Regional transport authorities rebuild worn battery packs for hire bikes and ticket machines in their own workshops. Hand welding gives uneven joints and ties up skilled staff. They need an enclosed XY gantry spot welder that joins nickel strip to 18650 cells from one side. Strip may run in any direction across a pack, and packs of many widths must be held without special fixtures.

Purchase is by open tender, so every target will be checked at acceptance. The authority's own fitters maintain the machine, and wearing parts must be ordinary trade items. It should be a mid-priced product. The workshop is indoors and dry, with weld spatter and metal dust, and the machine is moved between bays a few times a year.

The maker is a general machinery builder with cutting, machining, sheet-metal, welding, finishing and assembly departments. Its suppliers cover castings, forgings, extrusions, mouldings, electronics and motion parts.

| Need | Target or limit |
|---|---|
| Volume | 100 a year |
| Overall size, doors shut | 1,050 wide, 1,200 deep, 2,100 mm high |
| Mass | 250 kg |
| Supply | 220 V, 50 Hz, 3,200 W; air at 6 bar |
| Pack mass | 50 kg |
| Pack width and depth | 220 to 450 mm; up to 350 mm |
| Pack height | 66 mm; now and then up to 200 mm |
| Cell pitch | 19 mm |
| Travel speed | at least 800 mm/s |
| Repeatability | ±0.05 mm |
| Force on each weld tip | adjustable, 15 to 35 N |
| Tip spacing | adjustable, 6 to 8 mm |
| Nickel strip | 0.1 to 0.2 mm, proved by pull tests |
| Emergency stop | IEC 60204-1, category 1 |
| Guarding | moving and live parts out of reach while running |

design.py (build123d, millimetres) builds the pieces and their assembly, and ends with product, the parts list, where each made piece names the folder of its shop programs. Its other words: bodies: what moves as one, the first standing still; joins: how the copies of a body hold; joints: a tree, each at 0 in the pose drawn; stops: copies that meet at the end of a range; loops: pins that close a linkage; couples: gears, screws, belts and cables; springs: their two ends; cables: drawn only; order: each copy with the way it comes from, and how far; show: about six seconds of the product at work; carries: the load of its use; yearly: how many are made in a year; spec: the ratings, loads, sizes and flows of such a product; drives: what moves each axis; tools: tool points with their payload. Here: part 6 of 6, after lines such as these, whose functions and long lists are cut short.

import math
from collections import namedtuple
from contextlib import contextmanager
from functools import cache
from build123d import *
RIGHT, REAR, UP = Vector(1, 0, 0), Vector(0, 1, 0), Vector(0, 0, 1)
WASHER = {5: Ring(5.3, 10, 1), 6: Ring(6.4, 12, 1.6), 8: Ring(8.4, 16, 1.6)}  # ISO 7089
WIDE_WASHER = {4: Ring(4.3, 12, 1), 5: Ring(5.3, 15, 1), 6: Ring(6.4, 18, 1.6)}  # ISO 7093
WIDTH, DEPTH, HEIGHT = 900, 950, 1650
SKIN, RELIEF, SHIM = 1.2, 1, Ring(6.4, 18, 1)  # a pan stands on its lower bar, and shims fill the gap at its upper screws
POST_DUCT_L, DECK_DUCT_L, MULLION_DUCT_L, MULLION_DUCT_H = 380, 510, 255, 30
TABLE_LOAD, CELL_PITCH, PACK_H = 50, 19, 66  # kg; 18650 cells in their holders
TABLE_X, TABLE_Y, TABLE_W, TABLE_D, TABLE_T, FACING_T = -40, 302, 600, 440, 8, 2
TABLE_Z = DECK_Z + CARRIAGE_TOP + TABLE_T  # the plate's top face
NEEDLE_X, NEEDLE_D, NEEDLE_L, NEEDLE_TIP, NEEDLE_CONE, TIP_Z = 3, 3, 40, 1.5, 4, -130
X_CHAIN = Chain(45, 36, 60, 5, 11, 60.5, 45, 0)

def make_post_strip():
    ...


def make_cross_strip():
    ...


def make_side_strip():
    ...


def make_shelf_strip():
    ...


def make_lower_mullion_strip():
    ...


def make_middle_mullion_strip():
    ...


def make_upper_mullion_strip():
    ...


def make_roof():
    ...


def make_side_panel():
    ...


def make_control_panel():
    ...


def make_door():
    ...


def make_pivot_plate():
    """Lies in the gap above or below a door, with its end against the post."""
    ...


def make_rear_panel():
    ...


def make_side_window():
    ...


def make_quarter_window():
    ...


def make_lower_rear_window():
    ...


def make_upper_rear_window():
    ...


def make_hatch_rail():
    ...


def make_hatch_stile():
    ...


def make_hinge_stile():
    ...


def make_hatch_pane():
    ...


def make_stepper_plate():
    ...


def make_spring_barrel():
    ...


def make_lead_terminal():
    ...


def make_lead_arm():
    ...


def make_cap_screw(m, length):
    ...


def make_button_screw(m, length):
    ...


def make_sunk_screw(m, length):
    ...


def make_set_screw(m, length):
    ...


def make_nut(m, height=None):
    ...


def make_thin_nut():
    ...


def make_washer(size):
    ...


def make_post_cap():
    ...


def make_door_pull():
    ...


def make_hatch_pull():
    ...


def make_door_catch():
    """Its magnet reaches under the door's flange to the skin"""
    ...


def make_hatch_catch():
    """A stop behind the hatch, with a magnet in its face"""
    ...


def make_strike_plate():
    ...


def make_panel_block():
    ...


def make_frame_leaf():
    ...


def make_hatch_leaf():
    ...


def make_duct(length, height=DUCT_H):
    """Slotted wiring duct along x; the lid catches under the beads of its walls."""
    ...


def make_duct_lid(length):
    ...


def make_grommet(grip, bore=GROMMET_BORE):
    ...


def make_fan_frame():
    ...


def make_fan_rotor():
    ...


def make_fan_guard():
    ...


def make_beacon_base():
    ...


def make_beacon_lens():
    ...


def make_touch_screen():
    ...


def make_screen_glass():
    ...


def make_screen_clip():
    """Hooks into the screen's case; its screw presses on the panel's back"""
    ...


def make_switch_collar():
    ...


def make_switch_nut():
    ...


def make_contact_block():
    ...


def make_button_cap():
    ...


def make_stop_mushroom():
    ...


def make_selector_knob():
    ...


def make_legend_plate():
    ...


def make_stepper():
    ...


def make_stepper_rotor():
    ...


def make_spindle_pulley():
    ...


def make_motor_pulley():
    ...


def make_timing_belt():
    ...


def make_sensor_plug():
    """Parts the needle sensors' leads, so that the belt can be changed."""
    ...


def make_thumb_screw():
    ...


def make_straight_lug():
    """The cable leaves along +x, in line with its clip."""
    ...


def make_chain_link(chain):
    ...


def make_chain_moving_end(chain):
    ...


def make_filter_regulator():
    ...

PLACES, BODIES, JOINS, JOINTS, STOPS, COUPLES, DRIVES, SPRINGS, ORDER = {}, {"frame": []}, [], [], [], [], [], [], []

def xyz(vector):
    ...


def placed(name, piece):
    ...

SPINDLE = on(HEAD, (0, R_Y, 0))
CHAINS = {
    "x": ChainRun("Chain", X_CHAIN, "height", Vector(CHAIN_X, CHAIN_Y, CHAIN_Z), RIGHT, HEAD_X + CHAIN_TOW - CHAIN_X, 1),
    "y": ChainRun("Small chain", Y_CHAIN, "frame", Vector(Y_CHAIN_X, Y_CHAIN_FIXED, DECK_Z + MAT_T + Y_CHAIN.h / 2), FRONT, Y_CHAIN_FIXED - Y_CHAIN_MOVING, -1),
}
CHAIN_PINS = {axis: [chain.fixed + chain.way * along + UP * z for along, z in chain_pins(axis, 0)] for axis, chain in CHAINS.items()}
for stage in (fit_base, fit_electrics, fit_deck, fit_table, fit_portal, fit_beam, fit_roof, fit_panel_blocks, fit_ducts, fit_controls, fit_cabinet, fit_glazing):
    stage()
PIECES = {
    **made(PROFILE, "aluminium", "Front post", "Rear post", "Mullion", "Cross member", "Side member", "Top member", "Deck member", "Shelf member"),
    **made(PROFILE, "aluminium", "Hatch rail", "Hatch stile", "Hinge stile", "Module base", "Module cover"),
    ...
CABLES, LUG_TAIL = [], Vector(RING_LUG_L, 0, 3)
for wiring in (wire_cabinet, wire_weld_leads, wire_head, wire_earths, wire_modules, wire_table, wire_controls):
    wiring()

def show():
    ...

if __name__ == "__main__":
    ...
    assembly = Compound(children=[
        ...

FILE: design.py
        *placed("Spring barrel", make_spring_barrel()),  # Spring barrel
        *placed("Thumb screw", make_thumb_screw()),  # Thumb screw
        *placed("Thin nut", make_thin_nut()),  # Thin nut
        *placed("Lead terminal", make_lead_terminal()),  # Lead terminal
        *placed("Cap screw M8x20", make_cap_screw(8, 20)),  # Cap screw M8x20
        *placed("Straight lug", make_straight_lug()),  # Straight lug
        *placed("Button screw M4x10", make_button_screw(4, 10)),  # Button screw M4x10
        *placed("Nut M4", make_nut(4)),  # Nut M4
        *placed("Spindle pulley", make_spindle_pulley()),  # Spindle pulley
        *placed("Set screw M5x10", make_set_screw(5, 10)),  # Set screw M5x10
        *placed("Stepper plate", make_stepper_plate()),  # Stepper plate
        *placed("Stepper", make_stepper()),  # Stepper
        *placed("Stepper rotor", make_stepper_rotor()),  # Stepper rotor
        *placed("Motor pulley", make_motor_pulley()),  # Motor pulley
        *placed("Set screw M3x4", make_set_screw(3, 4)),  # Set screw M3x4
        *placed("Timing belt", make_timing_belt()),  # Timing belt
        *placed("Washer M5", make_washer(WASHER[5])),  # Washer M5
        *placed("Sensor plug", make_sensor_plug()),  # Sensor plug
        *placed("Lead arm", make_lead_arm()),  # Lead arm
        *placed("Chain moving end", make_chain_moving_end(X_CHAIN)),  # Chain moving end
        *placed("Wide washer", make_washer(WIDE_WASHER[6])),  # Wide washer
        *placed("Chain link", make_chain_link(X_CHAIN)),  # Chain link
        *placed("Roof", make_roof()),  # Roof
        *placed("Beacon base", make_beacon_base()),  # Beacon base
        *placed("Beacon lens", make_beacon_lens()),  # Beacon lens
        *placed("Post cap", make_post_cap()),  # Post cap
        *placed("Panel block", make_panel_block()),  # Panel block
        *placed("Mullion duct", make_duct(MULLION_DUCT_L, MULLION_DUCT_H)),  # Mullion duct
        *placed("Mullion duct lid", make_duct_lid(MULLION_DUCT_L)),  # Mullion duct lid
        *placed("Deck duct", make_duct(DECK_DUCT_L)),  # Deck duct
        *placed("Deck duct lid", make_duct_lid(DECK_DUCT_L)),  # Deck duct lid
        *placed("Control panel", make_control_panel()),  # Control panel
        *placed("Touch screen", make_touch_screen()),  # Touch screen
        *placed("Screen glass", make_screen_glass()),  # Screen glass
        *placed("Screen clip", make_screen_clip()),  # Screen clip
        *placed("Green button collar", make_switch_collar()),  # Green button collar
        *placed("Green button cap", make_button_cap()),  # Green button cap
        *placed("Green button nut", make_switch_nut()),  # Green button nut
        *placed("Green button contacts", make_contact_block()),  # Green button contacts
        *placed("Legend plate", make_legend_plate()),  # Legend plate
        *placed("Yellow button collar", make_switch_collar()),  # Yellow button collar
        *placed("Yellow button cap", make_button_cap()),  # Yellow button cap
        *placed("Yellow button nut", make_switch_nut()),  # Yellow button nut
        *placed("Yellow button contacts", make_contact_block()),  # Yellow button contacts
        *placed("White button collar", make_switch_collar()),  # White button collar
        *placed("White button cap", make_button_cap()),  # White button cap
        *placed("White button nut", make_switch_nut()),  # White button nut
        *placed("White button contacts", make_contact_block()),  # White button contacts
        *placed("Red button collar", make_switch_collar()),  # Red button collar
        *placed("Red button cap", make_button_cap()),  # Red button cap
        *placed("Red button nut", make_switch_nut()),  # Red button nut
        *placed("Red button contacts", make_contact_block()),  # Red button contacts
        *placed("Emergency stop collar", make_switch_collar()),  # Emergency stop collar
        *placed("Stop mushroom", make_stop_mushroom()),  # Stop mushroom
        *placed("Emergency stop nut", make_switch_nut()),  # Emergency stop nut
        *placed("Emergency stop contacts", make_contact_block()),  # Emergency stop contacts
        *placed("Selector collar", make_switch_collar()),  # Selector collar
        *placed("Selector knob", make_selector_knob()),  # Selector knob
        *placed("Selector nut", make_switch_nut()),  # Selector nut
        *placed("Selector contacts", make_contact_block()),  # Selector contacts
        *placed("Panel shim", make_washer(SHIM)),  # Panel shim
        *placed("Door catch", make_door_catch()),  # Door catch
        *placed("Door", make_door()),  # Door
        *placed("Door pull", make_door_pull()),  # Door pull
        *placed("Pivot plate", make_pivot_plate()),  # Pivot plate
        *placed("Side panel", make_side_panel()),  # Side panel
        *placed("Panel grommet", make_grommet(SKIN)),  # Panel grommet
        *placed("Fan guard", make_fan_guard()),  # Fan guard
        *placed("Fan frame", make_fan_frame()),  # Fan frame
        *placed("Fan rotor", make_fan_rotor()),  # Fan rotor
        *placed("Hatch catch", make_hatch_catch()),  # Hatch catch
        *placed("Left hatch pane", make_hatch_pane()),  # Left hatch pane
        *placed("Hatch pull", make_hatch_pull()),  # Hatch pull
        *placed("Hatch rail", make_hatch_rail()),  # Hatch rail
        *placed("Hinge stile", make_hinge_stile()),  # Hinge stile
        *placed("Cap screw M5x35", make_cap_screw(5, 35)),  # Cap screw M5x35
        *placed("Hatch stile", make_hatch_stile()),  # Hatch stile
        *placed("Strike plate", make_strike_plate()),  # Strike plate
        *placed("Frame leaf", make_frame_leaf()),  # Frame leaf
        *placed("Hatch leaf", make_hatch_leaf()),  # Hatch leaf
        *placed("Sunk screw M6x12", make_sunk_screw(6, 12)),  # Sunk screw M6x12
        *placed("Sunk screw M6x16", make_sunk_screw(6, 16)),  # Sunk screw M6x16
        *placed("Right hatch pane", make_hatch_pane()),  # Right hatch pane
        *placed("Left side window", make_side_window()),  # Left side window
        *placed("Button screw M5x16", make_button_screw(5, 16)),  # Button screw M5x16
        *placed("Left quarter window", make_quarter_window()),  # Left quarter window
        *placed("Right side window", make_side_window()),  # Right side window
        *placed("Right quarter window", make_quarter_window()),  # Right quarter window
        *placed("Lower rear window", make_lower_rear_window()),  # Lower rear window
        *placed("Upper rear window", make_upper_rear_window()),  # Upper rear window
        *placed("Rear panel", make_rear_panel()),  # Rear panel
        *placed("Filter regulator", make_filter_regulator()),  # Filter regulator
        *placed("Button screw M5x12", make_button_screw(5, 12)),  # Button screw M5x12
        *placed("Post strip", make_post_strip()),  # Post strip
        *placed("Cross strip", make_cross_strip()),  # Cross strip
        *placed("Side strip", make_side_strip()),  # Side strip
        *placed("Lower mullion strip", make_lower_mullion_strip()),  # Lower mullion strip
        *placed("Middle mullion strip", make_middle_mullion_strip()),  # Middle mullion strip
        *placed("Upper mullion strip", make_upper_mullion_strip()),  # Upper mullion strip
        *placed("Shelf strip", make_shelf_strip()),  # Shelf strip
    ])

product = {
    "name": "Enclosed XY gantry spot welder for cell packs",
    "yearly": 100,
    "pieces": PIECES,
    "bodies": BODIES,
    "joins": JOINS,
    "joints": JOINTS,
    "stops": STOPS,
    "couples": COUPLES,
    "loops": [{"between": [f"{axis} link {c.size.links}", axis], "at": xyz(CHAIN_PINS[axis][-1]), "axis": xyz(c.way.cross(UP))} for axis, c in CHAINS.items()],
    "springs": SPRINGS,
    "drives": DRIVES,
    "tools": [
        {"on": "Table-1", "at": [TABLE_X, TABLE_Y, TABLE_Z], "payload_kg": TABLE_LOAD},
        {"on": "Head body-1", "at": xyz(SPINDLE.origin + UP * TIP_Z), "payload_kg": 1},  # the weld leads that hang on it
    ],
    "carries": [{"on": ["Table facing-1"], "newtons": 10 * TABLE_LOAD}],
    # 220 V, 18.3 A at most: 2.5 mm2 cord, C20 breaker, two 25 A contactors in series; from there a C10 breaker for the weld inverter (9 A)
    #   and one for the terminal block and three servo drives (2.8 A each, 8.4 A peak). The 24 V supply and the fan lie behind the C4 breaker.
    # Earth: the cord's third core, earth block; a wire each to floor plate and frame, backplate, beam, transformer, doors and panels.
    # 24 V, 6.5 A: enclosed supply, fuse block. 4 A: stepper drive (3 A), through the contactors' third poles. 2 A: controller, with the screen and its
    #   own 0.5 A sensor feed. 2 A: safety relay, coils, valve and brake. 0.5 A: firing board, which feeds the needle sensors through a 100 mA fuse.
    # Weld circuit: inverter, sheathed primary in its own conduit, transformer, two 35 mm2 leads through the chain, terminals, braids, holders, needles.
    #   The transformer's cut-out and current sensor report to the inverter, and the inverter's ready, done and fault to the controller.
    # X, Y, Z motors and encoders: a servo drive each; X by the mullion's duct, Y over the deck, Z through the chain. Y's moves keep to 4 m/s2,
    #   under the 6 at which a clamped pack slips; from 5 above the pack, Z's drive is limited to 150 N.
    # Z brake: brake relay, own lead through the chain. R motor and encoder: stepper drive, two leads through the chain.
    # Home and limit sensors, buttons, selectors, screen and beacon: controller, by the ducts and the chains.
    # Needle sensors: firing board, through spindle and chain. It passes the firing pulse only with both springs pressed, and hands both
    #   signals to the controller, which stops Z on the touch and gives an alarm for a high, low or missed cell.
    # Emergency stop, category 1: safety relay. Its instant contacts cut the firing pulse and make the drives brake, Y at 4 m/s2; 0.5 s later its delayed ones
    #   drop safe torque off, both contactors, the Z brake and the valve, so the pusher lets go. The mirror contacts close its feedback loop.
    # Air, 4 bar: filter regulator on the rear panel, hose, 5/2 valve, two tubes to the pusher; hose and tubes stand among the cables
    "cables": CABLES,
    "order": ORDER,
    "show": show(),
    "spec": {"size": [WIDTH, DEPTH, None], "grams": 200000, "volts": 220, "watts": 3200},
}
